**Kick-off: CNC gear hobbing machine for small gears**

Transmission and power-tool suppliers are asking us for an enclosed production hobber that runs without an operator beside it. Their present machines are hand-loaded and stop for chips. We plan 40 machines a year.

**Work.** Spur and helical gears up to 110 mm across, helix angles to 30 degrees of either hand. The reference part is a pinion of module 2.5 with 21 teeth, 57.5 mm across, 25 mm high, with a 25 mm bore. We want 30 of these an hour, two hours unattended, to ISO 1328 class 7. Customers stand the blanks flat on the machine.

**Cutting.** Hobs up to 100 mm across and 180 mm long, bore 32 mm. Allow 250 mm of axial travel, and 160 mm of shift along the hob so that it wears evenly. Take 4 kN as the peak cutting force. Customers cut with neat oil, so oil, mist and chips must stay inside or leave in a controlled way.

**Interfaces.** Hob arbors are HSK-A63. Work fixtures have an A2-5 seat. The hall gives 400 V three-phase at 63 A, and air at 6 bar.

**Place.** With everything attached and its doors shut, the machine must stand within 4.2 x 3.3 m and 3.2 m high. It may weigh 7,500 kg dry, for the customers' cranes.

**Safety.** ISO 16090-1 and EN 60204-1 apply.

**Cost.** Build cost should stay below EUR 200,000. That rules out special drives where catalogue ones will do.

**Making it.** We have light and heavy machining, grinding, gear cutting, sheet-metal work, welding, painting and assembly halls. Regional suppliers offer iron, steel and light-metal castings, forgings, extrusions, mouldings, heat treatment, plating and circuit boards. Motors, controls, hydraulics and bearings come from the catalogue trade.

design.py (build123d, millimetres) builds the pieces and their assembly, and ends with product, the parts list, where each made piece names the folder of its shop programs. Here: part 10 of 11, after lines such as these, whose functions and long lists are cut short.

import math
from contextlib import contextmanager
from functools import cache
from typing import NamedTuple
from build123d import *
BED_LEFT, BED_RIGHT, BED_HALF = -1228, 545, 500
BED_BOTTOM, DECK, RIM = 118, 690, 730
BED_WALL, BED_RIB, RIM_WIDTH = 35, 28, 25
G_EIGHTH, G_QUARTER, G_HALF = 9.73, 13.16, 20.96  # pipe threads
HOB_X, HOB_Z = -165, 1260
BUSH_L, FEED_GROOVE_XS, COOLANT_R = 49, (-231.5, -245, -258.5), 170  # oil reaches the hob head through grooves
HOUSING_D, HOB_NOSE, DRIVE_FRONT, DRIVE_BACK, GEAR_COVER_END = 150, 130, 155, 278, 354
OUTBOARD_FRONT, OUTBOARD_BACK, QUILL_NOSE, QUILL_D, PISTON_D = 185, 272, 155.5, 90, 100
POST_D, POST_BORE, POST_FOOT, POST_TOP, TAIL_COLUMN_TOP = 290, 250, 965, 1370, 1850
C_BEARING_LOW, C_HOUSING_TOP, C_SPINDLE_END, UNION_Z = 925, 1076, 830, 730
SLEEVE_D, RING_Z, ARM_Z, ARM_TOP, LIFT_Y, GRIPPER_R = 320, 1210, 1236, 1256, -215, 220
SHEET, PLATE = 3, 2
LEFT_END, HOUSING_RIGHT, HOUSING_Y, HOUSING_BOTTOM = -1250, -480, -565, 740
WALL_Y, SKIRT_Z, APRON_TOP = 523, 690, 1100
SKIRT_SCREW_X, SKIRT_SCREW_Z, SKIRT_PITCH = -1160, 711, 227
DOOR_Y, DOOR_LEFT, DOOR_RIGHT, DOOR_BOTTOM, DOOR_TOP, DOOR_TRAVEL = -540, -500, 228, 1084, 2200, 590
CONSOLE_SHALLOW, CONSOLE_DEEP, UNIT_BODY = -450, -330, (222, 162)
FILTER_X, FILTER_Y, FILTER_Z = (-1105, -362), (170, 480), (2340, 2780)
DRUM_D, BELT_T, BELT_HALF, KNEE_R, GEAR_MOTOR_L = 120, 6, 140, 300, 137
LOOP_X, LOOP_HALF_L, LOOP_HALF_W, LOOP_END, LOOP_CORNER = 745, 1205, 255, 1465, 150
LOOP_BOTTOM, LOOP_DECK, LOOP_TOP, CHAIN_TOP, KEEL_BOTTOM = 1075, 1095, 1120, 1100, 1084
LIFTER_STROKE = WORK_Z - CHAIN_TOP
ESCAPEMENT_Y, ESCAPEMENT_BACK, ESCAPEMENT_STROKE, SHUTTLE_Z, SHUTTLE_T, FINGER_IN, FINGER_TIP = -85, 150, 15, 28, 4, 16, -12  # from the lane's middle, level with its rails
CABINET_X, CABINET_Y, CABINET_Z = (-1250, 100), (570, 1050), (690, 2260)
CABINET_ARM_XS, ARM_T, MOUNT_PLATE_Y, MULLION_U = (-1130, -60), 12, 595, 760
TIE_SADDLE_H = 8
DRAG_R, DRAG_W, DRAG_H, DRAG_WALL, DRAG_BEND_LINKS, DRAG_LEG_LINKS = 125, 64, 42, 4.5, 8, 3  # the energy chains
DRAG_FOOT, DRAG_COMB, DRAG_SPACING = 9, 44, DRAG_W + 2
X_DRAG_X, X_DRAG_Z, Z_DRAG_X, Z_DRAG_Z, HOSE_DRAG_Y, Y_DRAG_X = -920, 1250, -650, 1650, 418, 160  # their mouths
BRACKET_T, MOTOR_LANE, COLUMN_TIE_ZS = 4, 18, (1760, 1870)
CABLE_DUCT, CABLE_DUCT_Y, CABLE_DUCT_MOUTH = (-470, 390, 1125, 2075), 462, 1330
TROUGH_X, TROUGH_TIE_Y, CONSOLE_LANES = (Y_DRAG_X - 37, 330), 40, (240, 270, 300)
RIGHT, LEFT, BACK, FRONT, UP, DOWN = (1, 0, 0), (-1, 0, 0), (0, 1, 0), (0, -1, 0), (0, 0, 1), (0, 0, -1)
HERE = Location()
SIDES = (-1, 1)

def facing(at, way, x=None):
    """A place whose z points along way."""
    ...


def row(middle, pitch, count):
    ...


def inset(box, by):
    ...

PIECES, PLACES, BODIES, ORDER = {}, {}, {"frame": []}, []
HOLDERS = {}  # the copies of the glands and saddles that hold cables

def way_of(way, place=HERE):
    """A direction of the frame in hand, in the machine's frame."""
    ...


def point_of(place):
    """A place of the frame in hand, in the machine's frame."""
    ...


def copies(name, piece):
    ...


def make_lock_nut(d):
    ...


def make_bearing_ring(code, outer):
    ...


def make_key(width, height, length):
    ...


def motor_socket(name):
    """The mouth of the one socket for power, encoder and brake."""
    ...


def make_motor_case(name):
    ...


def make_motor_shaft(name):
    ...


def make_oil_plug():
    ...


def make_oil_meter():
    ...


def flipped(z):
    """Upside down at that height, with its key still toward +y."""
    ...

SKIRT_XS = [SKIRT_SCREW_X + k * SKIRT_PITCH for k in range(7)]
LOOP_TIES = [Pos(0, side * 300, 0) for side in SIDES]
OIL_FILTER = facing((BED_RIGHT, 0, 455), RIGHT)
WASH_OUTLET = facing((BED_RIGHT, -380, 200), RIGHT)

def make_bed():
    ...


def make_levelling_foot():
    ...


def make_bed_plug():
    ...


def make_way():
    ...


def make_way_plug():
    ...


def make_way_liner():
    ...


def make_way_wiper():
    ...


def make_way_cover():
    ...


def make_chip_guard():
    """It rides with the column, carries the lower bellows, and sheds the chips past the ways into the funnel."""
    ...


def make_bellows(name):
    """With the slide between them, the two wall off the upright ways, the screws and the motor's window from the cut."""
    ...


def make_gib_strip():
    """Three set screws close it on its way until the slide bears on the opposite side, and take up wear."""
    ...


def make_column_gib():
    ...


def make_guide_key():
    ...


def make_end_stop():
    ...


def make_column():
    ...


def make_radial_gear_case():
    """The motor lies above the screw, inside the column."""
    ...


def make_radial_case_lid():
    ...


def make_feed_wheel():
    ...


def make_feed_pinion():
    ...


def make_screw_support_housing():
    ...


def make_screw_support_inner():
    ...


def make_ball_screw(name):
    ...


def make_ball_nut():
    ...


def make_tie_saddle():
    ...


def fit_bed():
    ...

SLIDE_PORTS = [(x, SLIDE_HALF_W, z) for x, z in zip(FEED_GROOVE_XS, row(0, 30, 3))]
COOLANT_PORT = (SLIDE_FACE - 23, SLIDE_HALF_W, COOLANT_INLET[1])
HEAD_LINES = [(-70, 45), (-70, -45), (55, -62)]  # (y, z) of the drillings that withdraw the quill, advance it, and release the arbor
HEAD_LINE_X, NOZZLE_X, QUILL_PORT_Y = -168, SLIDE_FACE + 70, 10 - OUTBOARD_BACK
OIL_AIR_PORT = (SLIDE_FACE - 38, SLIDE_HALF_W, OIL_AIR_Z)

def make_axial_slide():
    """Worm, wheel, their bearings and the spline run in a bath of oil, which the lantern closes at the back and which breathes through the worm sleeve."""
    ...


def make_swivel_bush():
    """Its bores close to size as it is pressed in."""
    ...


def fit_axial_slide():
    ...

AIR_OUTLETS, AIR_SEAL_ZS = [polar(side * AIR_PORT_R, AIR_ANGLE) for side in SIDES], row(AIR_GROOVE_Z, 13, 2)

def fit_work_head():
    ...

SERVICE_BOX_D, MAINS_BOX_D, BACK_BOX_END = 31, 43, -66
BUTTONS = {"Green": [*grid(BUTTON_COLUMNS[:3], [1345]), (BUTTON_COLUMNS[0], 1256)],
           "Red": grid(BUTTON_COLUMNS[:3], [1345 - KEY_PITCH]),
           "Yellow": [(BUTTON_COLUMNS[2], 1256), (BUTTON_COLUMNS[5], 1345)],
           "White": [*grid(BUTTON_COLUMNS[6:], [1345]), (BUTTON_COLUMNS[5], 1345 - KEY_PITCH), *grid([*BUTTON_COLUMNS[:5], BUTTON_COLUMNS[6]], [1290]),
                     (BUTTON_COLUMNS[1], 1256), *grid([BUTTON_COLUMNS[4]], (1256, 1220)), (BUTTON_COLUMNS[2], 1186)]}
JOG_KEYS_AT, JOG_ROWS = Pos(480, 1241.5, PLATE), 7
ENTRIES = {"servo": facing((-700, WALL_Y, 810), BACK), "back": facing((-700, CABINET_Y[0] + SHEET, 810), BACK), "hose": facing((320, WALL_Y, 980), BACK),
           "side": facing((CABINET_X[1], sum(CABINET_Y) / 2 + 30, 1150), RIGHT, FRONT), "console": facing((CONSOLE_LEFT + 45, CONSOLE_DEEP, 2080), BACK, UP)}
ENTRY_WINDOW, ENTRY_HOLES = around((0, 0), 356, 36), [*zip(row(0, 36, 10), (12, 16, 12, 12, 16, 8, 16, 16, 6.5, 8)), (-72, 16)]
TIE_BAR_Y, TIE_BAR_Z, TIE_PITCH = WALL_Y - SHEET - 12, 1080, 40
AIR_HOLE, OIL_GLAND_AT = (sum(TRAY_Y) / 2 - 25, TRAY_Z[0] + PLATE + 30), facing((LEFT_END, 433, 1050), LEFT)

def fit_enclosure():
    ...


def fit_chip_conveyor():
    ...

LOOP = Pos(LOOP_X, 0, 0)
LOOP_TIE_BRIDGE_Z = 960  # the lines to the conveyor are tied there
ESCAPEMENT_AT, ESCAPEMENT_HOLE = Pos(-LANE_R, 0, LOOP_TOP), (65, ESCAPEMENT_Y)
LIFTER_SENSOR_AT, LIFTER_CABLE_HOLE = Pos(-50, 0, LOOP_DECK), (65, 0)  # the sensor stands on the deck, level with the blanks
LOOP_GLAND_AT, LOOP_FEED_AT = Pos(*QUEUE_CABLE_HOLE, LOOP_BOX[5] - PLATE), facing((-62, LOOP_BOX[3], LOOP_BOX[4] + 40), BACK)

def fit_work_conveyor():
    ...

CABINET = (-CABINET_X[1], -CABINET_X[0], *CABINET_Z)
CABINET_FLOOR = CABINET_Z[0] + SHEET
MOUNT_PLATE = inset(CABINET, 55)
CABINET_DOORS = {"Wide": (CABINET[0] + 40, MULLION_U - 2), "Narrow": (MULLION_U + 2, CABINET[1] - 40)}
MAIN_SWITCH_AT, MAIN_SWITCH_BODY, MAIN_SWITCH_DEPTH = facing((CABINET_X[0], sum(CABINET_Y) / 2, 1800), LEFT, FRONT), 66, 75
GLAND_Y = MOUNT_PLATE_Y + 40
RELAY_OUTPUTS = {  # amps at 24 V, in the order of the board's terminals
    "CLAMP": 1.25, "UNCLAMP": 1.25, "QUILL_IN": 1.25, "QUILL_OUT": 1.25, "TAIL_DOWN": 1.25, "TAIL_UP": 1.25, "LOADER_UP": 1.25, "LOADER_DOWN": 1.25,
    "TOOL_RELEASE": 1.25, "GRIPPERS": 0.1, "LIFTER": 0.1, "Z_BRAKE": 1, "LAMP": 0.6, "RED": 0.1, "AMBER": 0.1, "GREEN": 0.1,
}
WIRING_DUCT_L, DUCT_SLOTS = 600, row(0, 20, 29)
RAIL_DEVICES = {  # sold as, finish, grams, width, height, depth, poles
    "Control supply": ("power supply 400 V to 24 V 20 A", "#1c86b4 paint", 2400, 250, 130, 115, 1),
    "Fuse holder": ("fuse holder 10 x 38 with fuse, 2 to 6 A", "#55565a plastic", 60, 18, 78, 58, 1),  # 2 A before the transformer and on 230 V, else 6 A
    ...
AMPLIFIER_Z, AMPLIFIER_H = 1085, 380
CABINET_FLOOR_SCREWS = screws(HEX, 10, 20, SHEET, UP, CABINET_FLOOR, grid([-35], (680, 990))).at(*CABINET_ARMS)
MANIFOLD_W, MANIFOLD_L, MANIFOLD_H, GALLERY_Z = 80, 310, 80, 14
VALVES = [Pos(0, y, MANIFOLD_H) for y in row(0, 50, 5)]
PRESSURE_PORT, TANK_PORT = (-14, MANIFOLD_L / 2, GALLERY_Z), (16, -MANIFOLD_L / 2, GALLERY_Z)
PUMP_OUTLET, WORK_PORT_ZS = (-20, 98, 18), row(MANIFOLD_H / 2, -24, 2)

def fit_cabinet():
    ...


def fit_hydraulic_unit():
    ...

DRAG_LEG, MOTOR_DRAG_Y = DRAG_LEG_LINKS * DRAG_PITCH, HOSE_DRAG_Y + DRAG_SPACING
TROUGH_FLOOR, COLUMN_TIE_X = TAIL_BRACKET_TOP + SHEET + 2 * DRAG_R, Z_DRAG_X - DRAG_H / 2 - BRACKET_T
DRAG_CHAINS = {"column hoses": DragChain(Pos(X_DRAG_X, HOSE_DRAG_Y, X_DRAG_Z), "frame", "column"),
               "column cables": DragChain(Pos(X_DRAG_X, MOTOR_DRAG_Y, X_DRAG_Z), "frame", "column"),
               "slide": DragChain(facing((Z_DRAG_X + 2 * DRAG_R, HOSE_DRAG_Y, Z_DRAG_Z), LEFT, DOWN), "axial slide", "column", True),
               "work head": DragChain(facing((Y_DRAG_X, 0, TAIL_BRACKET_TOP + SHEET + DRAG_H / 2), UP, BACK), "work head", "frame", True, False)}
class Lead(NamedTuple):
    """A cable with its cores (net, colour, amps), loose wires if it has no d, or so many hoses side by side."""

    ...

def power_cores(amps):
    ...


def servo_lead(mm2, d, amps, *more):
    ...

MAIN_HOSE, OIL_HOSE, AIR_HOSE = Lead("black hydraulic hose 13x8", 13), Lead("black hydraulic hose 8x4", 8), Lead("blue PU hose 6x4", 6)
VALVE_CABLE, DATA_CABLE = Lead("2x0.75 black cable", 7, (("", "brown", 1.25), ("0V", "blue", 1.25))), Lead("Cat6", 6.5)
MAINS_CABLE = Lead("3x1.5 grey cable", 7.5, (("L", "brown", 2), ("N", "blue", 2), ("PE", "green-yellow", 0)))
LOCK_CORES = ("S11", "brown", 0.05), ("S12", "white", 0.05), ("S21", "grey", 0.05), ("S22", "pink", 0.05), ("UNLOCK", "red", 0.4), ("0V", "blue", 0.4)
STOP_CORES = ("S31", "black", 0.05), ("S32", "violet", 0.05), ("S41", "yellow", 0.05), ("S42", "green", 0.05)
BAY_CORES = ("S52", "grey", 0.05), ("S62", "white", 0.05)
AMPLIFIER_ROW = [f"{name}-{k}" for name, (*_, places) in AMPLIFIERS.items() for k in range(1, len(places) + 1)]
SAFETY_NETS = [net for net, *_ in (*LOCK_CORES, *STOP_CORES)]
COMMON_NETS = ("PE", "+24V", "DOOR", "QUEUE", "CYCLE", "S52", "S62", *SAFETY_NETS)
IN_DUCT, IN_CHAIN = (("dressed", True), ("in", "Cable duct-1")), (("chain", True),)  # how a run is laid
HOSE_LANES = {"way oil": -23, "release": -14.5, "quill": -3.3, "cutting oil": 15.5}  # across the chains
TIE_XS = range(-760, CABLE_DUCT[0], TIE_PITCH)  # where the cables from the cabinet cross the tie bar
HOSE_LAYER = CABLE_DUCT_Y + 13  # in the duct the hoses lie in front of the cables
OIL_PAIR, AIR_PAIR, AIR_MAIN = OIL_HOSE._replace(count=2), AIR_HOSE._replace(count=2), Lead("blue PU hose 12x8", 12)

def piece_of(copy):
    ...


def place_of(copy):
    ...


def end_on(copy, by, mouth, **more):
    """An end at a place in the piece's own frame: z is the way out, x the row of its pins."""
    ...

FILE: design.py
def terminal_end(copy, along=0, side=1, level=26):
    """A device's upper terminals, or its lower ones."""
    *_, width, height, _, poles = RAIL_DEVICES[piece_of(copy)]
    return end_on(copy, "ferrule", facing((along, side * height / 2, level), (0, side, 0)), pitch=width / poles if poles > 1 else 6)


def terminals(strip, first, last, side=1, level=26):
    """These poles of a terminal strip; a pole joins what enters it from above and from below."""
    *_, width, _, _, poles = RAIL_DEVICES["Signal terminals"]
    return terminal_end(f"Signal terminals-{strip}", (first + last - poles - 1) / 2 * width / poles, side, level)


def board_end(ref):
    return {"board": "Relay board-1", "ref": ref}


def relay_end(output):
    return board_end(f"J{list(RELAY_OUTPUTS).index(output) + 3}")


def amplifier_end(copy, along=0):
    return end_on(copy, "ferrule", facing((18 + along, -90, 176), UP, BACK), pitch=7.5)


def rack_end(column, by, height=145, **more):
    return end_on("Control rack-1", by, Pos(row(0, 53, 6)[column], height, 169), **more)


def motor_end(copy, plug="M23"):
    return end_on(copy, plug, motor_socket(piece_of(copy).removesuffix(" case")))


def switch_end(copy):
    return end_on(copy, "lead", facing((64, 0, 20), RIGHT))


def port(copy, at, out, along=None, pitch=24):
    return end_on(copy, "fitting", facing(at, out, along), pitch=pitch)


def tapped_port(copy, at, out, d=G_EIGHTH):
    """The fitting seals on the face round the thread."""
    mouth = facing(at, out)
    return end_on(copy, "fitting", mouth * Pos(d / 2, 0), pins={"1": point_of(place_of(copy) * mouth)})


def gland(name, **more):
    return lambda across: {"by": HOLDERS[name], "at": point_of(place_of(HOLDERS[name]) * Pos(0, 0, 9)), "along": way_of(UP, place_of(HOLDERS[name])), **more}


def entry(name, hole, **more):
    place = ENTRIES[name] * Pos(ENTRY_HOLES[hole][0], 0)
    return lambda across: {"by": HOLDERS[name, "entry"], "at": point_of(place), "along": way_of(UP, place), **more}


def out_of_cabinet(hole):
    """Through the grommets in the cabinet's back and in the machine's rear wall."""
    return entry("back", hole), CABINET_Y[0] + SHEET - WALL_Y, entry("servo", hole)


def fork(at, along):
    return lambda across: {"at": at, "along": list(along)}


def saddle(piece, number=1, **more):
    place = place_of(HOLDERS[piece, number]) * Pos(0, 0, TIE_SADDLE_H)
    return tie(HOLDERS[piece, number], point_of(place), way_of(UP, place), way_of(RIGHT, place), **more)


def tie(copy, at, out, along, **more):
    """On the face that looks along out."""
    return lambda across: {"tie": copy, "at": point_of(Pos(Vector(at) + Vector(out) * across / 2)), "along": list(along), **more}


def bar(x, along):
    return tie("Cable tie bar-1", (x, TIE_BAR_Y, TIE_BAR_Z), FRONT, along)


def chained(name, lane):
    """Through an energy chain, from the comb at its fixed end to that at its moving end."""
    chain, foot = DRAG_CHAINS[name], DRAG_FOOT - DRAG_H / 2
    near, far = (tie(copy, point_of(mouth * Pos(DRAG_COMB, v, foot)), way_of(UP, mouth), way_of(LEFT, mouth))
                 for copy, mouth, v in zip(HOLDERS[name, "chain"], (chain.mouth, chain.far_mouth), (lane, -lane if chain.foot_outside else lane)))
    return (far, IN_CHAIN, near) if chain.mouth_moves else (near, IN_CHAIN, far)


def bundle_width(leads):
    sizes = [lead.d for lead in leads for _ in range(lead.count)]
    return 1 + (1.2 * math.hypot(*sizes) if len(sizes) > 1 else sizes[0])


def loom(name, lead, routes, cover=None, **more):
    """Leads, each with its name and route, that may share ends and holds; a route may begin with a lead of its own.

    A hold is a function of the bundle's width, and a lead may go on from an end.
    """
    routes = {line: route if isinstance(route[0], Lead) else (lead, *route) for line, route in routes.items()}
    ends, holds, runs, cables, wires, pins = {}, {}, [], [], [], {}

    def label(stop):
        if callable(stop):
            stop = stop(bundle_width(route[0] for route in routes.values() if stop(0) in [other(0) for other in route if callable(other)]))
        table, kind = (holds, "hold") if "along" in stop else (ends, "end")
        key = next((key for key in table if table[key] == stop), f"{kind} {len(table) + 1}")
        table[key] = stop
        return key

    def laid(run):
        how = dict(word for stop in run if isinstance(stop, tuple) for word in stop)
        via = [stop for stop in run if not isinstance(stop, tuple)]
        wrap = "ties" if runs.count(run) > 1 or len(wires) > 3 * len(runs) else cover
        if "chain" in how:
            via.insert(1, round(2 * (DRAG_LEG + DRAG_COMB) + math.pi / 2 * math.dist(*(holds[key]["at"] for key in via))))
        return {"via": via, **(how or {"cover": wrap})} if how or wrap else via

    for line, (lead, *route) in routes.items():
        way = [label(stop) if callable(stop) or isinstance(stop, dict) else stop for stop in route]
        marks = [k for k, stop in enumerate(way) if isinstance(stop, str)]
        runs += [way[a:b + 1] for a, b in zip(marks, marks[1:])]
        visited = [way[k] for k in marks if way[k] in ends]
        for a, b in zip(visited, visited[1:]):
            cores = [[net if net in COMMON_NETS else f"{line} {net}".strip(), *(str(pin + pins.get(end, 0)) for end in (a, b)), colour, amps]
                     for pin, (net, colour, amps) in enumerate(lead.cores, 1)]
            if lead.d:
                cables += [{"kind": lead.kind, "d": lead.d, "from": a, "to": b, **({"cores": cores} if cores else {})}] * lead.count
            else:
                wires += [[net, f"{a}.{p}", f"{b}.{q}", f"{lead.kind} {colour}", amps] for net, p, q, colour, amps in cores]
        pins |= {end: pins.get(end, 0) + len(lead.cores) for end in visited}
    return {"name": name, "ends": ends, "holds": holds, "runs": [laid(run) for k, run in enumerate(runs) if run not in runs[:k]], "cables": cables, "wires": wires, **more}


def harness(name, lead, *route, **more):
    return loom(name, lead, {name: route}, **more)


def looped(*ends):
    """From each end to its neighbour in a half circle."""
    route = [ends[0]]
    for a, b in zip(ends, ends[1:]):
        route += [5 * math.ceil(math.dist(a["at"], b["at"]) * math.pi / 10) + 20, b]
    return route


def panel_wires(mm2, amps, *nets):
    return Lead(f"{mm2} mm2", 0, tuple((net, "black" if net.startswith("L") else "blue", amps) for net in nets or ("L1", "L2", "L3")))


def power_wires():
    """From the supply terminals through main switch, breaker, contactor and reactor to the drives, and through a starter to each plain motor."""
    heavy, light = panel_wires(16, 50), panel_wires(1.5, 3.5)
    breaker_out, breaker_in = (end_on("Main breaker-1", "ferrule", facing((0, side * 70, 40), (0, side, 0)), pitch=25) for side in SIDES)
    switch_in, switch_out = (end_on("Main switch body-1", "ferrule", facing((0, side * 20, -MAIN_SWITCH_DEPTH), DOWN), pitch=18) for side in SIDES)
    reactor_out, reactor_in = (end_on("Line reactor-1", "ferrule", facing((side * 30, 12, 140), BACK), pitch=16) for side in SIDES)
    starters = [(f"Motor breaker-{k}", f"Motor contactor-{k + 1}") for k in range(1, 6)]
    return [
        harness("Line", heavy, terminal_end("Supply terminals-1", -8, -1), 600, [-830, 790, 1890], [-1020, 810, 1790], switch_in, cover="yellow sleeve"),
        harness("Switched line", heavy, switch_out, 820, [-1050, 790, 1900], [-820, 720, 2150], [-660, 670, 2220], breaker_in, cover="sleeve"),
        harness("Isolated line", heavy, breaker_out, 505, [-640, 720, 1930], [-860, 720, 1940], terminal_end("Main contactor-1", level=70)),
        harness("Drive line", heavy, terminal_end("Main contactor-1", side=-1, level=70), 1235, [-960, 900, 1500], [-700, 1000, 1000], reactor_in),
        harness("Smoothed line", heavy, reactor_out, 680, [-900, 985, 900], amplifier_end("Supply amplifier-1") | {"pitch": 14}),
        harness("Drive link", panel_wires(16, 50, "L+", "L-"), *looped(*(end_on(copy, "ferrule", Pos(-27, 140, 172) * Rot(0, 0, 90), pitch=14) for copy in AMPLIFIER_ROW))),
        harness("Starter line", panel_wires(4, 12), *looped(terminal_end("Main contactor-1"), *(terminal_end(breaker) for breaker, _ in starters[::-1]))),
        *(harness(f"Starter {k}", light, terminal_end(breaker, side=-1), 120, terminal_end(contactor)) for k, (breaker, contactor) in enumerate(starters, 1)),
        *(harness(f"Starter {k} output", light, terminal_end(contactor, side=-1), length, terminals(3, pole, pole + 2))
          for k, ((_, contactor), pole, length) in enumerate(zip(starters, (1, 6, 25, 30, 35), (120, 120, 145, 135, 130)), 1)),
    ]


def way_to_duct(end, depth):
    """From a terminal through the nearest slot into the duct that it faces: that duct, the points, and where they go on into the upright duct."""
    at, out = Vector(end["at"]), Vector(end["out"])
    *level, upright = [[(f"Wiring duct-{k}", (place * Pos(u, 0, depth)).position) for u in DUCT_SLOTS] for k, place in enumerate(PLACES["Wiring duct"], 1)]
    duct, slot = min((item for slots in level for item in slots), key=lambda item: (item[1] - at - 50 * out).length)
    if (slot - at).length < 110:
        points = [at + 12 * out, slot - 23 * out, slot]
    else:
        duct, slot = min(upright, key=lambda item: abs(item[1].Z - at.Z - 45 * out.Z))
        points = [Vector(at.X, at.Y, slot.Z), slot + 30 * Vector(LEFT)]
    door = min((point for _, point in upright), key=lambda point: abs(point.Z - slot.Z))
    return duct, points, door if abs(door.Z - slot.Z) < 10 else Vector(door.X, door.Y, slot.Z)


def ducted(name, lead, a, b, depth):
    """Panel wires, bent by hand along the ducts; a short one only crosses its duct."""
    def along(*points):
        return sum((Vector(q) - Vector(p)).length for p, q in zip(points, points[1:]))

    (duct, start, enter), (last_duct, finish, leave) = way_to_duct(a, depth), way_to_duct(b, depth)
    inside = [enter, leave] if enter != leave else [enter] if duct != last_duct else []
    points = [*start, *inside, *(point for point in finish[::-1] if point not in start)]
    length = round(along(a["at"], *points, b["at"])) - 13  # less the ferrules and the rounded corners
    run = {"via": ["end 1", length, *([round(v, 1) for v in point] for point in points), "end 2"], "dressed": True}
    if along(start[-1], *inside, finish[-1]) > length / 2:
        run["in"] = duct
    return harness(name, lead, a, length, b) | {"runs": [run]}


def ducted_wires():
    """The fused branches of 400 V, 230 V and 24 V, the coils, and the safety chain that drops the main contactor and the valves' supply."""
    def fuse(k, side=1):
        return terminal_end(f"Fuse holder-{k}", 0, side, 40)

    def supply(along):
        return terminal_end("Control supply-1", along, -1, 70)

    def rack(k):
        return end_on("Control rack-1", "ferrule", facing((20 * k - 142, 185, 40), BACK), pitch=6)

    def safety(along, side, level):
        return terminal_end("Safety relay-1", along, side, level)

    def coil(copy, level=50):
        return terminal_end(copy, -14, -1, level) | {"pitch": 6}

    wires = {
        **{f"Control line L{k}": (panel_wires(2.5, 3, f"L{k}"), terminal_end("Motor breaker-1", 15 * k - 30, 1, 48), fuse(k + 3, -1)) for k in (1, 2, 3)},
        **{f"Fused control line L{k}": (panel_wires(1.5, 3, f"L{k}"), fuse(k + 3), supply(22 * k - 17)) for k in (1, 2, 3)},
        **{f"Transformer line L{k}": (panel_wires(2.5, 2, f"L{k}"), terminal_end("Motor breaker-2", 15 * k - 30, 1, 56), fuse(k + 1)) for k in (1, 2)},
        **{f"Fused transformer line L{k}": (panel_wires(1.5, 2, f"L{k}"), fuse(k + 1, -1), terminals(2, k, k)) for k in (1, 2)},
        "230 V line": (panel_wires(1.5, 3.5, "L"), terminals(2, 4, 4), fuse(8)),
        "230 V neutral": (panel_wires(1.5, 3.5, "N"), terminals(2, 5, 5), terminals(3, 12, 12)),
        **{f"230 V branch {k}": (panel_wires(1.5, 2, "L"), fuse(k + 7, -1), terminals(3, pole, pole)) for k, pole in enumerate((11, 19), 1)},
        "Socket neutral": (panel_wires(1.5, 2, "N"), terminals(2, 5, 5, level=16), terminal_end("Socket breaker-1", -4.5, 1, 44)),
        **{f"Protected socket {net}": (panel_wires(1.5, 2, net), terminal_end("Socket breaker-1", along, -1, 40), terminals(3, pole, pole))
           for net, along, pole in (("L", 4.5, 15), ("N", -4.5, 16))},
        "Rack supply": (panel_wires(2.5, 5, "+24V"), supply(-30), fuse(1)),
        "Fused rack supply": (panel_wires(1.5, 5, "+24V"), fuse(1, -1), rack(14)),
        "Rack return": (panel_wires(1.5, 5, "0V"), supply(115), rack(13)),
        "Safety supply": (panel_wires(2.5, 2, "+24V"), supply(100), fuse(7)),
        "Fused safety supply": (panel_wires(1.5, 2, "+24V"), fuse(7, -1), safety(-15, 1, 70)),
        "Safety return": (panel_wires(1.5, 2, "0V"), supply(85), safety(15, 1, 70)),
        "Valve supply": (panel_wires(2.5, 16, "+24V", "0V"), supply(65), terminal_end("Motor contactor-1")),
        "Safety inputs": (panel_wires(0.5, 0.4, *SAFETY_NETS), terminals(2, 21, 30, -1), safety(0, -1, 70) | {"pitch": 4.4}),
        "Bay door inputs": (panel_wires(0.5, 0.05, "S52", "S62"), terminals(2, 37, 38, -1), safety(-14, -1, 30)),
        "Switch inputs": (panel_wires(0.5, 0.05, "+24V", "QUEUE", "0V", "+24V", "DOOR", "0V"), terminals(2, 31, 36, -1), rack(12)),
        "Main contactor coil": (panel_wires(0.75, 0.5, "DRIVES_ON", "0V"), safety(14, -1, 50), coil("Main contactor-1", 40)),
        "Valve contactor coil": (panel_wires(0.75, 0.2, "VALVES_ON", "0V"), safety(-14, -1, 50), coil("Motor contactor-1")),
        **{f"Starter {k} coil": (panel_wires(0.5, 0.2, f"START{k}", "0V"), rack(k + 6), coil(f"Motor contactor-{k + 1}", 32 + 5 * k)) for k in range(1, 6)},
        **{f"{net.title()} coil": (panel_wires(0.5, 0.05, net, "0V"), rack(slot), terminal_end(f"Interface relay-{k}", level=45))
           for k, (net, slot) in enumerate((("UNLOCK", 5), ("RESET", 6), ("ENABLE", 0), ("CYCLE", 1)), 1)},
        "Unlock contact": (panel_wires(0.5, 0.4, "+24V", "UNLOCK"), terminal_end("Interface relay-1"), safety(11, 1, 40)),
        "Reset contact": (panel_wires(0.5, 0.05, "+24V", "RESET"), terminal_end("Interface relay-2"), safety(-11, 1, 40)),
        "Cycle contact": (panel_wires(0.75, 0.5, "+24V", "CYCLE"), terminal_end("Interface relay-4"), terminals(2, 7, 8)),
        "Enable contact": (panel_wires(0.5, 0.05, "+24V", "ENABLE"), terminal_end("Interface relay-3"),
                           end_on("Supply amplifier-1", "ferrule", facing((-30, AMPLIFIER_H / 2, 40), BACK), pitch=6)),
    }
    return [ducted(name, *wire, 22 + 6 * (k % 9)) for k, (name, wire) in enumerate(wires.items())]


def lug(screw, near, out):
    """A ring lug under the head of the screw that is nearest to a point."""
    number, seat = min(enumerate(PLACES[screw], 1), key=lambda item: math.dist(item[1].position, near))
    return end_on(f"{screw}-{number}", "ring " + screw.split()[-1].split("x")[0], HERE, out=list(out), row=way_of(UP, seat))


def earth_wires():
    """From the supply to the mounting plate, and on to bed, enclosure and cabinet doors. The earth poles of the strips clamp to their rails."""
    heavy, light = (Lead(f"{mm2} mm2", 0, (("PE", "green-yellow", 0),)) for mm2 in (16, 6))
    top, bottom = (lug("Hexagon bolt M10x20", (CABINET_X[0], MOUNT_PLATE_Y, z), RIGHT) for z in MOUNT_PLATE[:1:-1])
    bed = lug("Hexagon bolt M12x30", (CABINET_ARM_XS[1], BED_HALF, DECK), LEFT)
    tabs = {name: end_on(f"{name} cabinet door-1", "spade 6.3", facing((u, 850, 24 - PLATE), DOWN))
            for name, u in zip(CABINET_DOORS, inset(CABINET, 110))}
    return [
        *(harness(f"{name} door earth", light, lug("Hexagon bolt M10x20", (*tab["at"][:2], CABINET_FLOOR), way), length, tab)
          for (name, tab), way, length in zip(tabs.items(), (LEFT, RIGHT), (325, 275))),
        harness("Earth", heavy, terminal_end("Supply terminals-1", 24, -1), 525, [-880, 621, 1920], [-1020, 610, 2120], top),
        harness("Bed earth", heavy, bottom, 255, [-1060, 640, 730], lug("Hexagon bolt M10x20", CABINET_FLOOR_SCREWS.seats[0].position, RIGHT)),
        harness("Enclosure earth", light, bed, 170, lug("Button screw M8x16", (SKIRT_XS[4], BED_HALF, SKIRT_SCREW_Z), DOWN), after=bed["on"]),
    ]


def control_wires():
    """What crosses the cabinet outside the ducts, and the links between neighbours."""
    primary, secondary = (end_on("Control transformer-1", "ferrule", Pos(side * 30, 0, 160), pitch=8) for side in SIDES)
    return [
        harness("Transformer line", panel_wires(1.5, 2, "L1", "L2"), terminals(2, 1, 2, -1), 920, [-365, 720, 1540], [-200, 840, 1300], primary, cover="sleeve"),
        harness("230 V", panel_wires(1.5, 3.5, "L", "N"), secondary, 990, [-160, 860, 1320], [-385, 730, 1550], terminals(2, 4, 5, -1), cover="sleeve"),
        harness("230 V line links", panel_wires(1.5, 3.5, "L"), *looped(terminal_end("Fuse holder-8"), terminal_end("Fuse holder-9"), terminal_end("Socket breaker-1", 4.5))),
        harness("230 V neutral links", panel_wires(1.5, 3.5, "N"), *looped(*(terminals(3, pole, pole, level=16) for pole in (12, 20)))),
        harness("Relay supply", panel_wires(2.5, 16, "+24V", "0V"), terminal_end("Motor contactor-1", side=-1), 675, [-380, 700, 1745], [-20, 700, 1745], [30, 690, 1680], board_end("J1")),
        harness("Relay inputs", Lead("ribbon 20-way", 1), rack_end(1, "IDC 2x10", exit=list(UP)), 425, [-122, 720, 1520], board_end("J2") | {"exit": list(DOWN)}),
        harness("Drive bus", DATA_CABLE, rack_end(5, "RJ45"), 230, end_on("Servo amplifier-1", "RJ45", Pos(18, 20, 176))),
        *(harness(f"Drive bus {k}", DATA_CABLE, *looped(end_on(a, "RJ45", Pos(18, -15, 176)), end_on(b, "RJ45", Pos(18, 20, 176))))
          for k, (a, b) in enumerate(zip(AMPLIFIER_ROW, AMPLIFIER_ROW[1:]), 1)),
    ]


def button_wires():
    """Seven buttons to a plug of the keypad unit: supply, contact and lamp for each."""
    backs = {f"{colour} push button-{k}": -30 for colour, places in BUTTONS.items() for k in range(1, len(places) + 1)} | {"Key switch-1": -47, "Selector switch-1": -47}
    ends = sorted((end_on(copy, "solder", flipped(back), pitch=4) for copy, back in backs.items()), key=lambda end: end["at"][::2])
    lead, looms = Lead("0.25 mm2", 0, (("+24V", "red", 0.05), ("contact", "white", 0.02), ("lamp", "yellow", 0.03))), []
    *plugs, jog_plug = (end_on("Keypad unit-1", "D-sub 25", facing((u, -50, -45), DOWN, BACK), keyed="coding pins") for u in row(0, 42, 5))
    matrix = [*(f"ROW{k}" for k in range(1, JOG_ROWS + 1)), "MINUS", "PLUS"]
    jog = Lead("9x0.14 grey cable", 5.5, tuple(zip(matrix, ("white", "brown", "green", "yellow", "grey", "pink", "blue", "red", "black"), [0.02] * 9)))
    for k, plug in enumerate(plugs):
        group = ends[7 * k:7 * k + 7]
        at = [round(sum(end["at"][0] for end in group) / len(group)), CONSOLE_SHALLOW - 35, max(end["at"][2] for end in group) + 25]
        trunk, breakout = round(math.dist(plug["at"], at)) + 5, fork(at, DOWN)
        routes = {end["on"]: (plug, trunk, breakout, round(1.2 * math.dist(at, end["at"])) + 5, end) for end in group}
        looms.append(loom(f"Buttons {k + 1}", lead, routes, after="Keypad unit-1"))
    return [*looms, harness("Jog keys", jog, jog_plug, 255, end_on("Jog keys-1", "lead", flipped(-25)), after="Keypad unit-1")]


def across_duct(d, start, z, lane):
    """A cable from the tie bar along the duct at the height z, up it, and into its lane of the trough."""
    y = TIE_BAR_Y - (d + 1) / 2
    return IN_DUCT, [start, y, z], [lane, y, z], [lane, y, TROUGH_FLOOR + (d + 1) / 2 + DRAG_FOOT * (lane not in CONSOLE_LANES)]


def to_console(k, d, length):
    """The three cables to the console lie side by side."""
    start = TIE_XS[k + 4]
    return bar(start, UP), length, *across_duct(d, start, 1260 - 35 * k, CONSOLE_LANES[k]), tie("Cable trough-1", (CONSOLE_LANES[k], TROUGH_TIE_Y, TROUGH_FLOOR), UP, FRONT)


def up_duct(hole, z, to=CABLE_DUCT[0] - 30):
    """A hose from its hole up into the duct, and along it at the height z."""
    x, _, low = point_of(ENTRIES["hose"] * Pos(ENTRY_HOLES[hole][0], 0))
    return IN_DUCT, [x, HOSE_LAYER, low], [x, HOSE_LAYER, z], [to, HOSE_LAYER, z]


def to_slide(line, length):
    """Through the radial chain, round the column's bracket, and through the axial chain."""
    return *chained("column hoses", HOSE_LANES[line]), length, *chained("slide", -HOSE_LANES[line])


def out_of_duct(line):
    return [-680, HOSE_DRAG_Y + HOSE_LANES[line], X_DRAG_Z - 6]


def switch_cable(net, colour="black", d=6.5):
    return Lead(f"3x{0.75 if d > 6 else 0.5} {colour} cable", d, (("+24V", "brown", 0.05), (net, "black", 0.05), ("0V", "blue", 0.05)))


def up_to_escapement(aside):
    x, y = ESCAPEMENT_HOLE
    return ([LOOP_X + x, y + aside, z] for z in (1040, LOOP_TOP))


def valve_cables():
    """The solenoids of a valve lie one each side; the tool release uses one."""
    outputs = list(RELAY_OUTPUTS)
    plugs = [end_on(f"Hydraulic valve-{k}", "lead", Pos(side * 58, 0, 83)) for k in range(1, len(VALVES) + 1) for side in SIDES]
    lengths = (635, 715, 630, 715, 630, 660, 610, 640, 735)
    forks = [fork([x, 730, 1690], BACK) for x in (-28, -76, -124, -164, -228)]
    trunks = [(at, length, [x, y, 1350], entry("side", hole)) for at, length, x, y, hole in zip(forks, (635, 655, 700, 765), (-20, -50, -90, -130), (800, 830, 880, 950), (7, 6, 4, 1))]
    lamps = forks[4], 1270, [-420, 930, 1100], *out_of_cabinet(6), 340, [-623, 455, 900], *to_console(0, 15.4, 2328)
    tower = 385, entry("console", 6), 290, end_on("Light tower foot-1", "lead", flipped(0), pitch=2)
    thin, solenoid = VALVE_CABLE._replace(d=6.4), Pos(-52, 20, 30)
    sensor = switch_cable("SIGNAL", d=5), rack_end(2, "ferrule", pitch=4.5), 390, entry("side", 1)
    strap = tie("Loop tie-2", (BED_RIGHT + 8, LOOP_TIES[1].position.Y, LOOP_TIE_BRIDGE_Z), RIGHT, FRONT)
    conveyor = 1055, [450, 880, 1080], [600, 600, 990], strap
    return [
        *(loom(f"Valve cables {group + 1}", VALVE_CABLE,
               {outputs[k]: (relay_end(outputs[k]), 150, *trunks[group], lengths[k], plugs[k]) for k in range(3 * group, 3 * group + 3)}) for group in range(3)),
        loom("Air valve and switch cables", thin, {
            "GRIPPERS": (relay_end("GRIPPERS"), 150, *trunks[3], 685, end_on("Air valve-1", "lead", solenoid)),
            "LIFTER": (relay_end("LIFTER"), 150, *trunks[3], *conveyor, 865, [800, 30, 990], [1060, -150, 1030], end_on("Air valve-2", "lead", solenoid)),
            "LIFTER_LOWER": (Lead("2x0.34 black cable", 4.2, (("", "brown", 0.1), ("0V", "blue", 0.1))), *sensor[1:], *conveyor, 880, [800, 50, 975], [1085, -150, 1020],
                             end_on("Air valve-2", "lead", Pos(-52, -2, 30))),
            "lifter air": (AIR_HOSE, port("Air valve-1", (35, 0, 13), RIGHT), 305, strap, 715, [850, 0, 970], port("Air valve-2", (24, -20, 13), FRONT)),
            "BLANK": (*sensor, *conveyor, 570, [740, 120, 990], *([LOOP_X + LIFTER_CABLE_HOLE[0], 0, z] for z in (1040, LOOP_TOP)),
                      switch_end("Blank sensor-2") | {"by": "ferrule", "pitch": 4, "fitted_in_place": True}),
            "ESCAPEMENT": (Lead("4x0.5 black cable", 6.4, (*switch_cable("SIGNAL").cores, ("", "white", 0.1))), rack_end(2, "ferrule", 105, pitch=4.5), 335, entry("side", 8),
                           1100, *conveyor[1:], 700, [770, 60, 965], *up_to_escapement(5),
                           end_on("Escapement cylinder body-1", "M8 4", facing((ESCAPEMENT_BACK, ESCAPEMENT_Y + 8, 34), RIGHT))),
            "LIFTER_DOWN": (*sensor, *conveyor, 495, [610, 70, 820], end_on("Lifter cylinder body-1", "lead", Pos(29, 0, -29 - LIFTER_STROKE))),
            "OIL_PRESSURE": (*sensor, 1090, [450, 1040, 830], [570, 1000, 480], end_on("Hydraulic pump-1", "lead", facing((55, *PUMP_OUTLET[1:]), RIGHT)))}),
        loom("Brake cable", thin, {"Z_BRAKE": (relay_end("Z_BRAKE"), 800, [-200, 690, 1660], [-400, 780, 1400], end_on("Servo amplifier-2", "ferrule", Pos(-27, 40, 172), pitch=6))}),
        loom("Lamp cables", thin, {
            "LAMP": (relay_end("LAMP"), 155, *lamps, 470, [235, -200, 2220], end_on("Machine lamp-1", "ferrule", facing((185, 0, -38), RIGHT), pitch=5)),
            **{colour: (relay_end(colour), length, *lamps, *tower) for colour, length in zip(outputs[-3:], (150, 150, 155))}}),
    ]


def onto_column(k, into, out, z):
    """The three motor cables of the column lie side by side: from the tie bar through their chain, and up the bracket."""
    lane = (1 - k) * MOTOR_LANE
    return bar(TIE_XS[k], UP), into, *chained("column cables", lane), out, tie("Column chain bracket-1", (COLUMN_TIE_X, MOTOR_DRAG_Y + lane, z), LEFT, UP)


def motor_cables():
    feed, (low, high) = servo_lead(2.5, 12, 9), COLUMN_TIE_ZS
    braked = servo_lead(2.5, 12, 9, ("BRAKE+", "red 0.75 mm2", 1), ("BRAKE-", "black 0.75 mm2", 1))
    before_hood = {"after": "Tailstock cylinder body-1"}
    with_fan = servo_lead(4, 15, 13, ("FAN+", "red 0.75 mm2", 1.3), ("FAN-", "black 0.75 mm2", 1.3))
    return [
        harness("X motor", feed, amplifier_end("Servo amplifier-3"), 540, [-720, 865, 900], *out_of_cabinet(0), 520, [-950, 450, 870], [-1150, 480, 970], saddle("Left wall"),
                405, [-1100, 270, 985], motor_end("Feed servo case-1")),
        harness("Y motor", feed, amplifier_end("Servo amplifier-1", -14), 640, [-280, 900, 1050], entry("side", 3), 335, motor_end("Feed servo case-3")),
        harness("Z motor", braked, amplifier_end("Servo amplifier-2", -14), 515, *out_of_cabinet(3), 345, *onto_column(2, 305, 470, high), 555, [-800, 330, 2150], motor_end("Axial servo case-1")),
        harness("A motor", feed, amplifier_end("Servo amplifier-2", 14), 520, *out_of_cabinet(2), 335, *onto_column(1, 265, 470, high),
                460, [-740, 370, 2000], saddle("Column"), 525, [-850, -100, 2080], motor_end("Feed servo case-2")),
        harness("Hob motor", servo_lead(6, 16, 24), amplifier_end("Spindle amplifier-2"), 550, [-920, 875, 900], *out_of_cabinet(1), 360, [-800, 440, 900], *onto_column(0, 230, 365, low),
                1130, [-850, 330, 2040], motor_end("Hob motor case-1", "M40")),
        harness("Work motor", with_fan, amplifier_end("Spindle amplifier-1"), 540, [-780, 875, 900], *out_of_cabinet(4), 360, [-690, 440, 900], bar(TIE_XS[3], UP),
                2218, *across_duct(15, TIE_XS[3], 1295, Y_DRAG_X + 16), *chained("work head", -16), 395, [213, 115, TAIL_COLUMN_TOP],
                saddle("Upper tailstock column", **before_hood), 290, motor_end("Work motor case-1") | before_hood),
        harness("Swing motor", servo_lead(0.75, 8, 1.5), amplifier_end("Servo amplifier-1", 14), 420, *out_of_cabinet(9), 325, bar(TIE_XS[7], UP),
                666, IN_DUCT, *([x, TIE_BAR_Y - 4.5, 1155] for x in (TIE_XS[7], 80)), bar(80, DOWN),
                510, [60, 420, 950], [90, 260, 1010], end_on("Swing motor case-1", "M17", facing((-30, 0, -150), LEFT))),
    ]


def plant_cables():
    small, terminal_box = Lead("4x1.5 grey cable", 8, power_cores(2)), facing((185, -50, GEAR_MOTOR_L + 28), RIGHT)
    return [
        harness("Hydraulic pump motor", Lead("4x2.5 grey cable", 11, power_cores(3.5)), terminals(3, 6, 9, -1), 1130, [-600, 880, 1340], entry("side", 0),
                740, [300, 1000, 840], end_on("Hydraulic pump-1", "lead", facing((0, 112, 210.8), UP))),
        harness("Way oil pump", MAINS_CABLE, terminals(3, 11, 13, -1), 1170, [-600, 800, 1390], [0, 720, 1330], entry("side", 9),
                300, end_on("Way oil pump-1", "lead", facing((30, 235, 90), RIGHT))),
        harness("Cutting oil pump motor", small, terminals(3, 30, 33, -1), 510, [-980, 720, 1400], gland("oil pump"),
                1085, [-1400, 560, 1100], end_on("Cutting oil pump-1", "lead", facing((0, 95, 217), UP))),
        harness("Mist filter", small, terminals(3, 25, 28, -1), 1130, [-930, 760, 1400], [-1060, 720, 1650], gland("mist filter"),
                265, end_on("Mist filter-1", "lead", facing((FILTER_X[0] + 60, FILTER_Y[1], FILTER_Z[0] + 50), BACK))),
        harness("Chip belt motor", small._replace(kind="4x1.5 orange cable"), terminals(3, 35, 38, -1), 405, gland("chip belt"), 1300, [-1380, 600, 1300], [-1560, 420, 820],
                saddle("Chip conveyor side", 2), 355, saddle("Chip conveyor side"), 630, end_on("Gear motor case-1", "lead", terminal_box)),
        harness("Work chain motor", small, terminals(3, 1, 4, -1), 1005, [-600, 790, 1340], entry("side", 5),
                1345, [700, 950, 850], [1040, 1150, 860], end_on("Gear motor case-2", "lead", terminal_box)),
    ]

def supply_and_control_cables():
    lock_y, (hole_x, hole_y, _) = DOOR_Y - 30, (LOOP * LOOP_GLAND_AT).position
    door_switch, queue_switch = switch_end("Limit switch body-1"), switch_end("Blank sensor-1")
    console = Lead("18x1 grey cable", 14, (*LOCK_CORES, *STOP_CORES, *switch_cable("QUEUE").cores, *switch_cable("DOOR").cores, *BAY_CORES))
    bay_lead = Lead("4x0.5 yellow cable", 6.5, (*switch_cable("DOOR").cores[::2], *BAY_CORES))
    bay_poles = {str(k): terminals(1, pole, pole, -1, 14 if pole < 34 else 26)["at"] for k, pole in enumerate((31, 33, 34, 35), 1)}
    in_cabinet = {"after": "@mounting plate"}
    left_wall = *out_of_cabinet(10), 410, [-800, 485, 850], saddle("Rear wall"), 885, [-1225, 440, 915], [-1232, 100, 950], saddle("Left wall", 2)
    return [
        harness("Supply", Lead("4x25 black cable", 24.5, power_cores(50)), {"by": "open", "at": [-1678, GLAND_Y, 3090], "out": list(DOWN)},
                1125, [-1610, GLAND_Y, 2630], [-1480, GLAND_Y, 2280], gland("supply"), 580, terminal_end("Supply terminals-1")),
        harness("Console", console, terminals(2, 21, 38) | in_cabinet, 1305, [-560, 800, 1600], [-600, 900, 1000], *out_of_cabinet(7), 340, [-585, 455, 900],
                *to_console(1, console.d, 2278), 385, entry("console", 7), 170, terminals(1, 18, 35), after="Interlock switch-1"),
        harness("Door interlock", Lead("6x0.5 black cable", 7, LOCK_CORES), end_on("Interlock switch-1", "lead", facing((-30, -38, 24), LEFT)),
                295, [119, lock_y, 1953], [150, lock_y, 1872], gland("console"), 455, [450, -420, 1980], terminals(1, 18, 23, -1), after="Interlock switch-1"),
        harness("Stop button", Lead("4x0.75 grey cable", 6.5, STOP_CORES), end_on("Emergency stop body-1", "ferrule", facing((0, 0, -47), DOWN), pitch=6), 1190, [500, -500, 1400],
                [520, -450, 1850], terminals(1, 24, 27, -1), after="Interlock switch-1"),
        harness("Queue switch", switch_cable("QUEUE", "red"), queue_switch, 330, [hole_x + 85, hole_y + 20, LOOP_TOP + 35], [hole_x + 30, hole_y, LOOP_TOP + 20],
                [hole_x, hole_y, LOOP_DECK], gland("loop box"), 185, terminals(4, 6, 8), after="Signal terminals-4"),
        harness("Loop box", switch_cable("QUEUE"), terminals(4, 6, 8, -1) | {"after": "Signal terminals-4"}, 165, gland("loop box feed", after="Signal terminals-4"),
                655, [620, -640, 600], [450, -540, 605], gland("pedestal"), 1600, [515, -540, 1300], [520, -400, 1850], terminals(1, 28, 30, -1), after="Interlock switch-1"),
        harness("Door switch", switch_cable("DOOR", "grey"), door_switch | {"after": "Limit switch body-1"}, 230, saddle("Roof", after="Limit switch body-1"),
                460, [220, -240, 2360], gland("roof", after="Limit switch body-1"), 170, entry("console", 9),
                365, [380, -420, 2230], [480, -380, 2170], terminals(1, 31, 33, -1), after="Interlock switch-1"),
        harness("Bay door interlock", bay_lead, end_on("Bay door interlock-1", "lead", flipped(-48)), 525, [740, 60, 2020], saddle("Bay wall"),
                755, [700, -290, 2200], [400, -210, 2200], entry("console", 8), 455, [380, -450, 2240], [500, -400, 2200], terminals(1, 31, 35, -1) | {"pins": bay_poles}, after="@bay"),
        harness("Screen", DATA_CABLE, rack_end(4, "RJ45", fitted_in_place=True) | in_cabinet, 840, [-450, 860, 880], *out_of_cabinet(8), 320, *to_console(2, DATA_CABLE.d, 2298),
                385, entry("console", 5), 380, end_on("Screen unit-1", "RJ45", facing((-60, UNIT_BODY[1] / 2, -120), BACK)), after="Screen unit-1"),
        harness("Keypad", DATA_CABLE, end_on("Screen unit-1", "RJ45", facing((0, -UNIT_BODY[1] / 2, -170), FRONT)), 200, end_on("Keypad unit-1", "RJ45", facing((0, 0, -45), DOWN)),
                after="Screen unit-1"),
        loom("Left wall cables", MAINS_CABLE, {
            "Mains socket": (terminals(3, 15, 17, -1) | in_cabinet, 1090, [-810, 730, 1385], [-740, 950, 1200], *left_wall,
                             335, [-1130, -440, 925], end_on("Mains socket-1", "ferrule", flipped(BACK_BOX_END), pitch=4.5)),
            "Service socket": (Lead("2x0.75 screened grey cable", 7, (("+24V", "brown", 0.5), ("CYCLE", "blue", 0.5))), terminals(2, 7, 8, -1) | in_cabinet,
                               1290, [-400, 720, 1545], [-650, 960, 1050], *left_wall, 305, [-1210, -440, 930],
                               end_on("Service socket-1", "ferrule", flipped(BACK_BOX_END), pitch=4.5)),
            "AIR_PRESSURE": (switch_cable("SIGNAL", "screened black", 5.5), rack_end(3, "ferrule", pitch=6) | in_cabinet, 1025, [-500, 930, 950], *left_wall,
                             300, [LEFT_END, AIR_HOLE[0], AIR_HOLE[1] + 12], end_on("Air service unit-1", "lead", facing((80, 0, 50), RIGHT), after="Air service unit-1"))},
             after="Outlet plate-1"),
        harness("Data socket", DATA_CABLE, end_on("Screen unit-1", "RJ45", facing((40, UNIT_BODY[1] / 2, -150), BACK)), 175, end_on("Data socket-1", "RJ45", flipped(-18)),
                after="Console socket plate-1"),
        harness("Cabinet fan", MAINS_CABLE, terminals(3, 19, 21, -1), 805, [-1100, 850, 1350], end_on("Cabinet fan-1", "lead", facing((0, 60, -48), DOWN))),
    ]


def riser(start):
    """Round the valves, and up between the cabinet and the shift motor."""
    y = start["at"][1]
    return [100, y, 420], [100, y, 560], [135, y, 680], [145, y - 10, 900]


def head_port(line):
    y, z = HEAD_LINES[line]
    return tapped_port("Hob head-1", (HEAD_LINE_X, DRIVE_BACK if y > 0 else -OUTBOARD_BACK, z), BACK if y > 0 else FRONT)


def head_flows():
    """Cutting oil and the three hydraulic lines pass from the axial slide into the hob head."""
    def flow(pressure, size, inlet, outlet):
        return {"of": "oil", "bar": pressure, "in": point_of(place_of("Axial slide-1") * Pos(inlet) * Pos(0, -5)), "out": point_of(place_of("Hob head-1") * Pos(outlet)), "bore": size}

    return [flow(2, 12, COOLANT_PORT, (NOZZLE_X + 15, 0, COOLANT_R)),
            *(flow(50, 4, at, (HEAD_LINE_X, DRIVE_BACK - 5 if y > 0 else 5 - OUTBOARD_BACK, z)) for at, (y, z) in zip(SLIDE_PORTS, HEAD_LINES))]


def oil_hoses():
    collet, quill, tailstock, lift = (port("Valve manifold-1", (-MANIFOLD_W / 2, valve.position.Y, MANIFOLD_H / 2), LEFT, UP) for valve in VALVES[:-1])
    release = tapped_port("Valve manifold-1", (-MANIFOLD_W / 2, VALVES[-1].position.Y, WORK_PORT_ZS[0]), LEFT)
    early, along_ports = {"after": "@hydraulic unit"}, Vector(SLIDE_PORTS[1]) - SLIDE_PORTS[0]
    lane, sensor = Y_DRAG_X - 12, (switch_cable("SIGNAL", "black robot"), rack_end(0, "ferrule", pitch=6), 280, entry("side", 2))
    overhead = entry("hose", 6), 1819, *up_duct(6, 1400, lane), [lane, HOSE_LAYER, TROUGH_FLOOR + DRAG_FOOT + 8.5], *chained("work head", 12)
    right_wall = entry("hose", 7), 315, saddle("Right wall"), 515, saddle("Right wall", 2)
    return [
        harness("Pressure hose", MAIN_HOSE, port("Hydraulic pump-1", PUMP_OUTLET, LEFT), 305, [270, 1060, 380], tapped_port("Valve manifold-1", PRESSURE_PORT, BACK, G_QUARTER)),
        harness("Return hose", MAIN_HOSE, tapped_port("Valve manifold-1", TANK_PORT, FRONT, G_QUARTER), 210, [300, 570, 380], port("Return filter-1", (-50.5, 0, 35), LEFT), **early),
        harness("Collet hoses", OIL_PAIR, collet | early, 835, *riser(collet), entry("hose", 1, **early), 450, [170, 440, 800], saddle("Bed"), 291, saddle("Bed", 2),
                415, [82, -190, UNION_Z - 10], port("Clamp cylinder union-1", (0, -20, UNION_Z), FRONT, UP, 20) | early, after="@column"),
        harness("Quill hoses", OIL_PAIR, quill, 935, *riser(quill), entry("hose", 4), 1445, *up_duct(4, 1215), out_of_duct("quill"), *to_slide("quill", 275),
                440, port("Axial slide-1", (Vector(SLIDE_PORTS[0]) + SLIDE_PORTS[1]) / 2, BACK, along_ports, along_ports.length), **early),
        harness("Release supply hose", OIL_HOSE, release, 1085, *riser(release), entry("hose", 5), 1512, *up_duct(5, 1244), out_of_duct("release"),
                *to_slide("release", 275), 385, tapped_port("Axial slide-1", SLIDE_PORTS[2], BACK), **early),
        harness("Quill return hose", OIL_HOSE, head_port(0), 305, [HOB_X - 110, -330, HOB_Z + 130], tapped_port("Outboard bracket-1", (0, QUILL_PORT_Y, HOUSING_D / 2), UP)),
        harness("Quill link hose", OIL_HOSE, head_port(1), 145, tapped_port("Outboard cylinder-1", (1 - HOUSING_D / 2, 0, OUTBOARD_BACK + 72), LEFT)),
        harness("Tool release hose", OIL_HOSE, head_port(2), 305, [HOB_X - 135, 390, HOB_Z - 100], tapped_port("Tool chuck housing-1", (0, 37, 50), BACK)),
        loom("Tailstock and loader lines", OIL_HOSE, {
            **{line: (tailstock, 1025, *riser(tailstock), *overhead, length, port("Tailstock cylinder body-1", (0, 31.5, z), BACK)) for line, length, z in (("raise", 205, 33), ("lower", 445, 325))},
            "lift": (OIL_PAIR, lift, 1090, *riser(lift), *right_wall, 455, [410, -410, 1020], port("Lift cylinder body-1", (0, -28, 70), FRONT, UP)),
            "TAILSTOCK": (*sensor, 595, *overhead, 535, [70, 190, 2080], end_on("Tailstock cylinder body-1", "M12 3", facing((0, 23, 365), BACK))),
            "LOADER_DOWN": (*sensor, 620, *right_wall, 455, [410, -420, 1050], end_on("Lift cylinder body-1", "lead", facing((0, -40, 120), FRONT)))}, **early),
    ]


def way_and_cutting_oil_hoses():
    meters = [port(f"Oil meter-{k}", (0, 0, 30), UP) for k in (1, 2, 3)]
    trunk = port("Way oil pump-1", (102, 162, 70), RIGHT, UP, 12), 365, entry("hose", 0)
    onto_slide = 1300, *up_duct(0, 1192), out_of_duct("way oil"), *to_slide("way oil", 270)
    along_bar = [-755, HOSE_LAYER, 1095], [-810, TIE_BAR_Y - 8, TIE_BAR_Z], bar(-840, LEFT), 242, bar(-1080, LEFT)
    filtered, wash = (tapped_port("Bed-1", (place * Pos(0, 0, -BED_WALL)).position, LEFT, 20) for place in (OIL_FILTER, WASH_OUTLET))
    return [
        loom("Way oil and air lines", Lead("white PA hose 5x3", 5), {
            "column": (*trunk, 1239, *up_duct(0, 1172), *along_bar, 560, [-1175, 480, 1000], [-1210, 370, 840], meters[0]),
            "slide": (*trunk, *onto_slide, 175, meters[1]),
            "hob gears": (*trunk, *onto_slide, 250, tapped_port("Axial slide-1", OIL_AIR_PORT, BACK)),
            "work head": (*trunk, 415, [260, 440, 900], meters[2]),
            "air": (AIR_MAIN, port("Air valve-1", (0, 14, 13), BACK), 385, entry("hose", 3), 1295, *up_duct(3, 1150), *along_bar, 765, [-1215, 460, 1010], [-1232, 250, 900],
                    saddle("Left wall", 3), 470, [LEFT_END, AIR_HOLE[0] + 8, AIR_HOLE[1]], port("Air service unit-1", (80, 10, 30), RIGHT))}),
        harness("Cutting oil hose", Lead("black oil hose 23x16", 23), tapped_port("Cutting oil pump-1", (95, 0, 40), RIGHT, 33.25) | {"exit": list(UP)},
                750, [-1400, 410, 850], gland("cutting oil"), 745, [-850, 433, 1050], [-760, 433, 1150], *to_slide("cutting oil", 300),
                490, [-405, 395, 1330], tapped_port("Axial slide-1", COOLANT_PORT, BACK, G_HALF) | {"exit": [0, 1, 1]}),
        harness("Filter hose", MAIN_HOSE, port("Cutting oil pump-1", (0, 50, 40), BACK), 3020, [-1380, 540, 425], [-1230, 580, 415], [-1150, 580, 250], [-1050, 570, 10], [-800, 540, 10], [0, 250, 10],
                [560, 200, 60], port("Oil filter-1", (55, 0, 30), RIGHT)),
        harness("Wash supply hose", MAIN_HOSE, filtered, 920, [380, -100, 70], [350, -290, 130], wash),
    ]


def air_hoses():
    """The grippers close by their springs; air opens both, through the groove in the loader's sleeve."""
    return [
        harness("Gripper hose", AIR_HOSE, port("Air valve-1", (0, 0, 26), UP), 140, entry("hose", 8), 640, [490, 330, 940], [465, 150, 1010],
                port("Loader sleeve-1", (*AIR_OUTLETS[1], RING_Z - 20), DOWN)),
        *(harness(f"Gripper link hose {k}", AIR_HOSE, tapped_port("Loader ring gear-1", (*at, ARM_Z), UP), 140, port(f"Gripper body-{k}", (-20, 40, 40), BACK),
                  after=f"Gripper body-{k}")
          for k, at in enumerate(AIR_OUTLETS, 1)),
        harness("Air drop", AIR_MAIN, tapped_port("Air supply pipe-1", (0, 0, 0), DOWN, 16.1), 415, saddle("Left wall", 4),
                1560, [-1215, -440, 2000], [-1200, -440, 1000], [LEFT_END, AIR_HOLE[0] - 8, AIR_HOLE[1]], port("Air service unit-1", (80, -10, 30), RIGHT)),
        harness("Oil-air supply hose", AIR_HOSE, port("Air valve-1", (0, -20, 13), FRONT), 405, port("Way oil pump-1", (-102, 162, 70), LEFT)),
        harness("Escapement hose", AIR_HOSE, port("Air valve-2", (-26, -20, 13), FRONT), 435, *up_to_escapement(-5),
                port("Escapement cylinder body-1", (ESCAPEMENT_BACK, ESCAPEMENT_Y - 8, 34), RIGHT)),
        harness("Lifter hoses", AIR_PAIR, port("Air valve-2", (0, -20, 13), FRONT), 560, port("Lifter cylinder body-1", (23.5, 0, -14), RIGHT)),
    ]


if __name__ == "__main__":
    fit_bed()
    fit_axial_slide()
    fit_work_head()
    fit_enclosure()
    fit_cabinet()
    fit_hydraulic_unit()
    fit_chip_conveyor()
    fit_work_conveyor()

    assembly = Compound(children=[
        *copies("Bed", make_bed()),  # Bed
        *copies("Levelling foot", make_levelling_foot()),  # Levelling foot
        *copies("Bed plug", make_bed_plug()),  # Bed plug
        *copies("Way", make_way()),  # Way
        *copies("Way plug", make_way_plug()),  # Way plug
        *copies("Gib strip", make_gib_strip()),  # Gib strip
        *copies("Guide key", make_guide_key()),  # Guide key
        *copies("End stop", make_end_stop()),  # End stop
        *copies("Tie saddle", make_tie_saddle()),  # Tie saddle
        *copies("Column", make_column()),  # Column
        *copies("Way liner", make_way_liner()),  # Way liner
        *copies("Way wiper", make_way_wiper()),  # Way wiper
        *copies("Way cover", make_way_cover()),  # Way cover
        *copies("Chip guard", make_chip_guard()),  # Chip guard
        *copies("Lower bellows", make_bellows("Lower bellows")),  # Lower bellows
        *copies("Upper bellows", make_bellows("Upper bellows")),  # Upper bellows
        *copies("Oil meter", make_oil_meter()),  # Oil meter
        *copies("Oil plug", make_oil_plug()),  # Oil plug
        *copies("Column gib", make_column_gib()),  # Column gib
        *copies("Radial gear case", make_radial_gear_case()),  # Radial gear case
        *copies("Screw support housing", make_screw_support_housing()),  # Screw support housing
        *copies("Screw support inner", make_screw_support_inner()),  # Screw support inner
        *copies("Feed ball screw", make_ball_screw("Feed")),  # Feed ball screw
        *copies("Ball nut", make_ball_nut()),  # Ball nut
        *copies("Lock nut M30", make_lock_nut(30)),  # Lock nut M30
        *copies("Key 8x7x32", make_key(8, 7, 32)),  # Key 8x7x32
        *copies("Feed wheel", make_feed_wheel()),  # Feed wheel
        *copies("Radial case lid", make_radial_case_lid()),  # Radial case lid
        *copies("Feed servo case", make_motor_case("Feed servo")),  # Feed servo case
        *copies("Feed servo shaft", make_motor_shaft("Feed servo")),  # Feed servo shaft
        *copies("Feed pinion", make_feed_pinion()),  # Feed pinion
        *copies("Axial slide", make_axial_slide()),  # Axial slide
        *copies("Swivel bush", make_swivel_bush()),  # Swivel bush
        *copies("Bearing 7008 outer ring", make_bearing_ring(7008, outer=True)),  # Bearing 7008 outer ring
        *copies("Bearing 7008 inner ring", make_bearing_ring(7008, outer=False)),  # Bearing 7008 inner ring
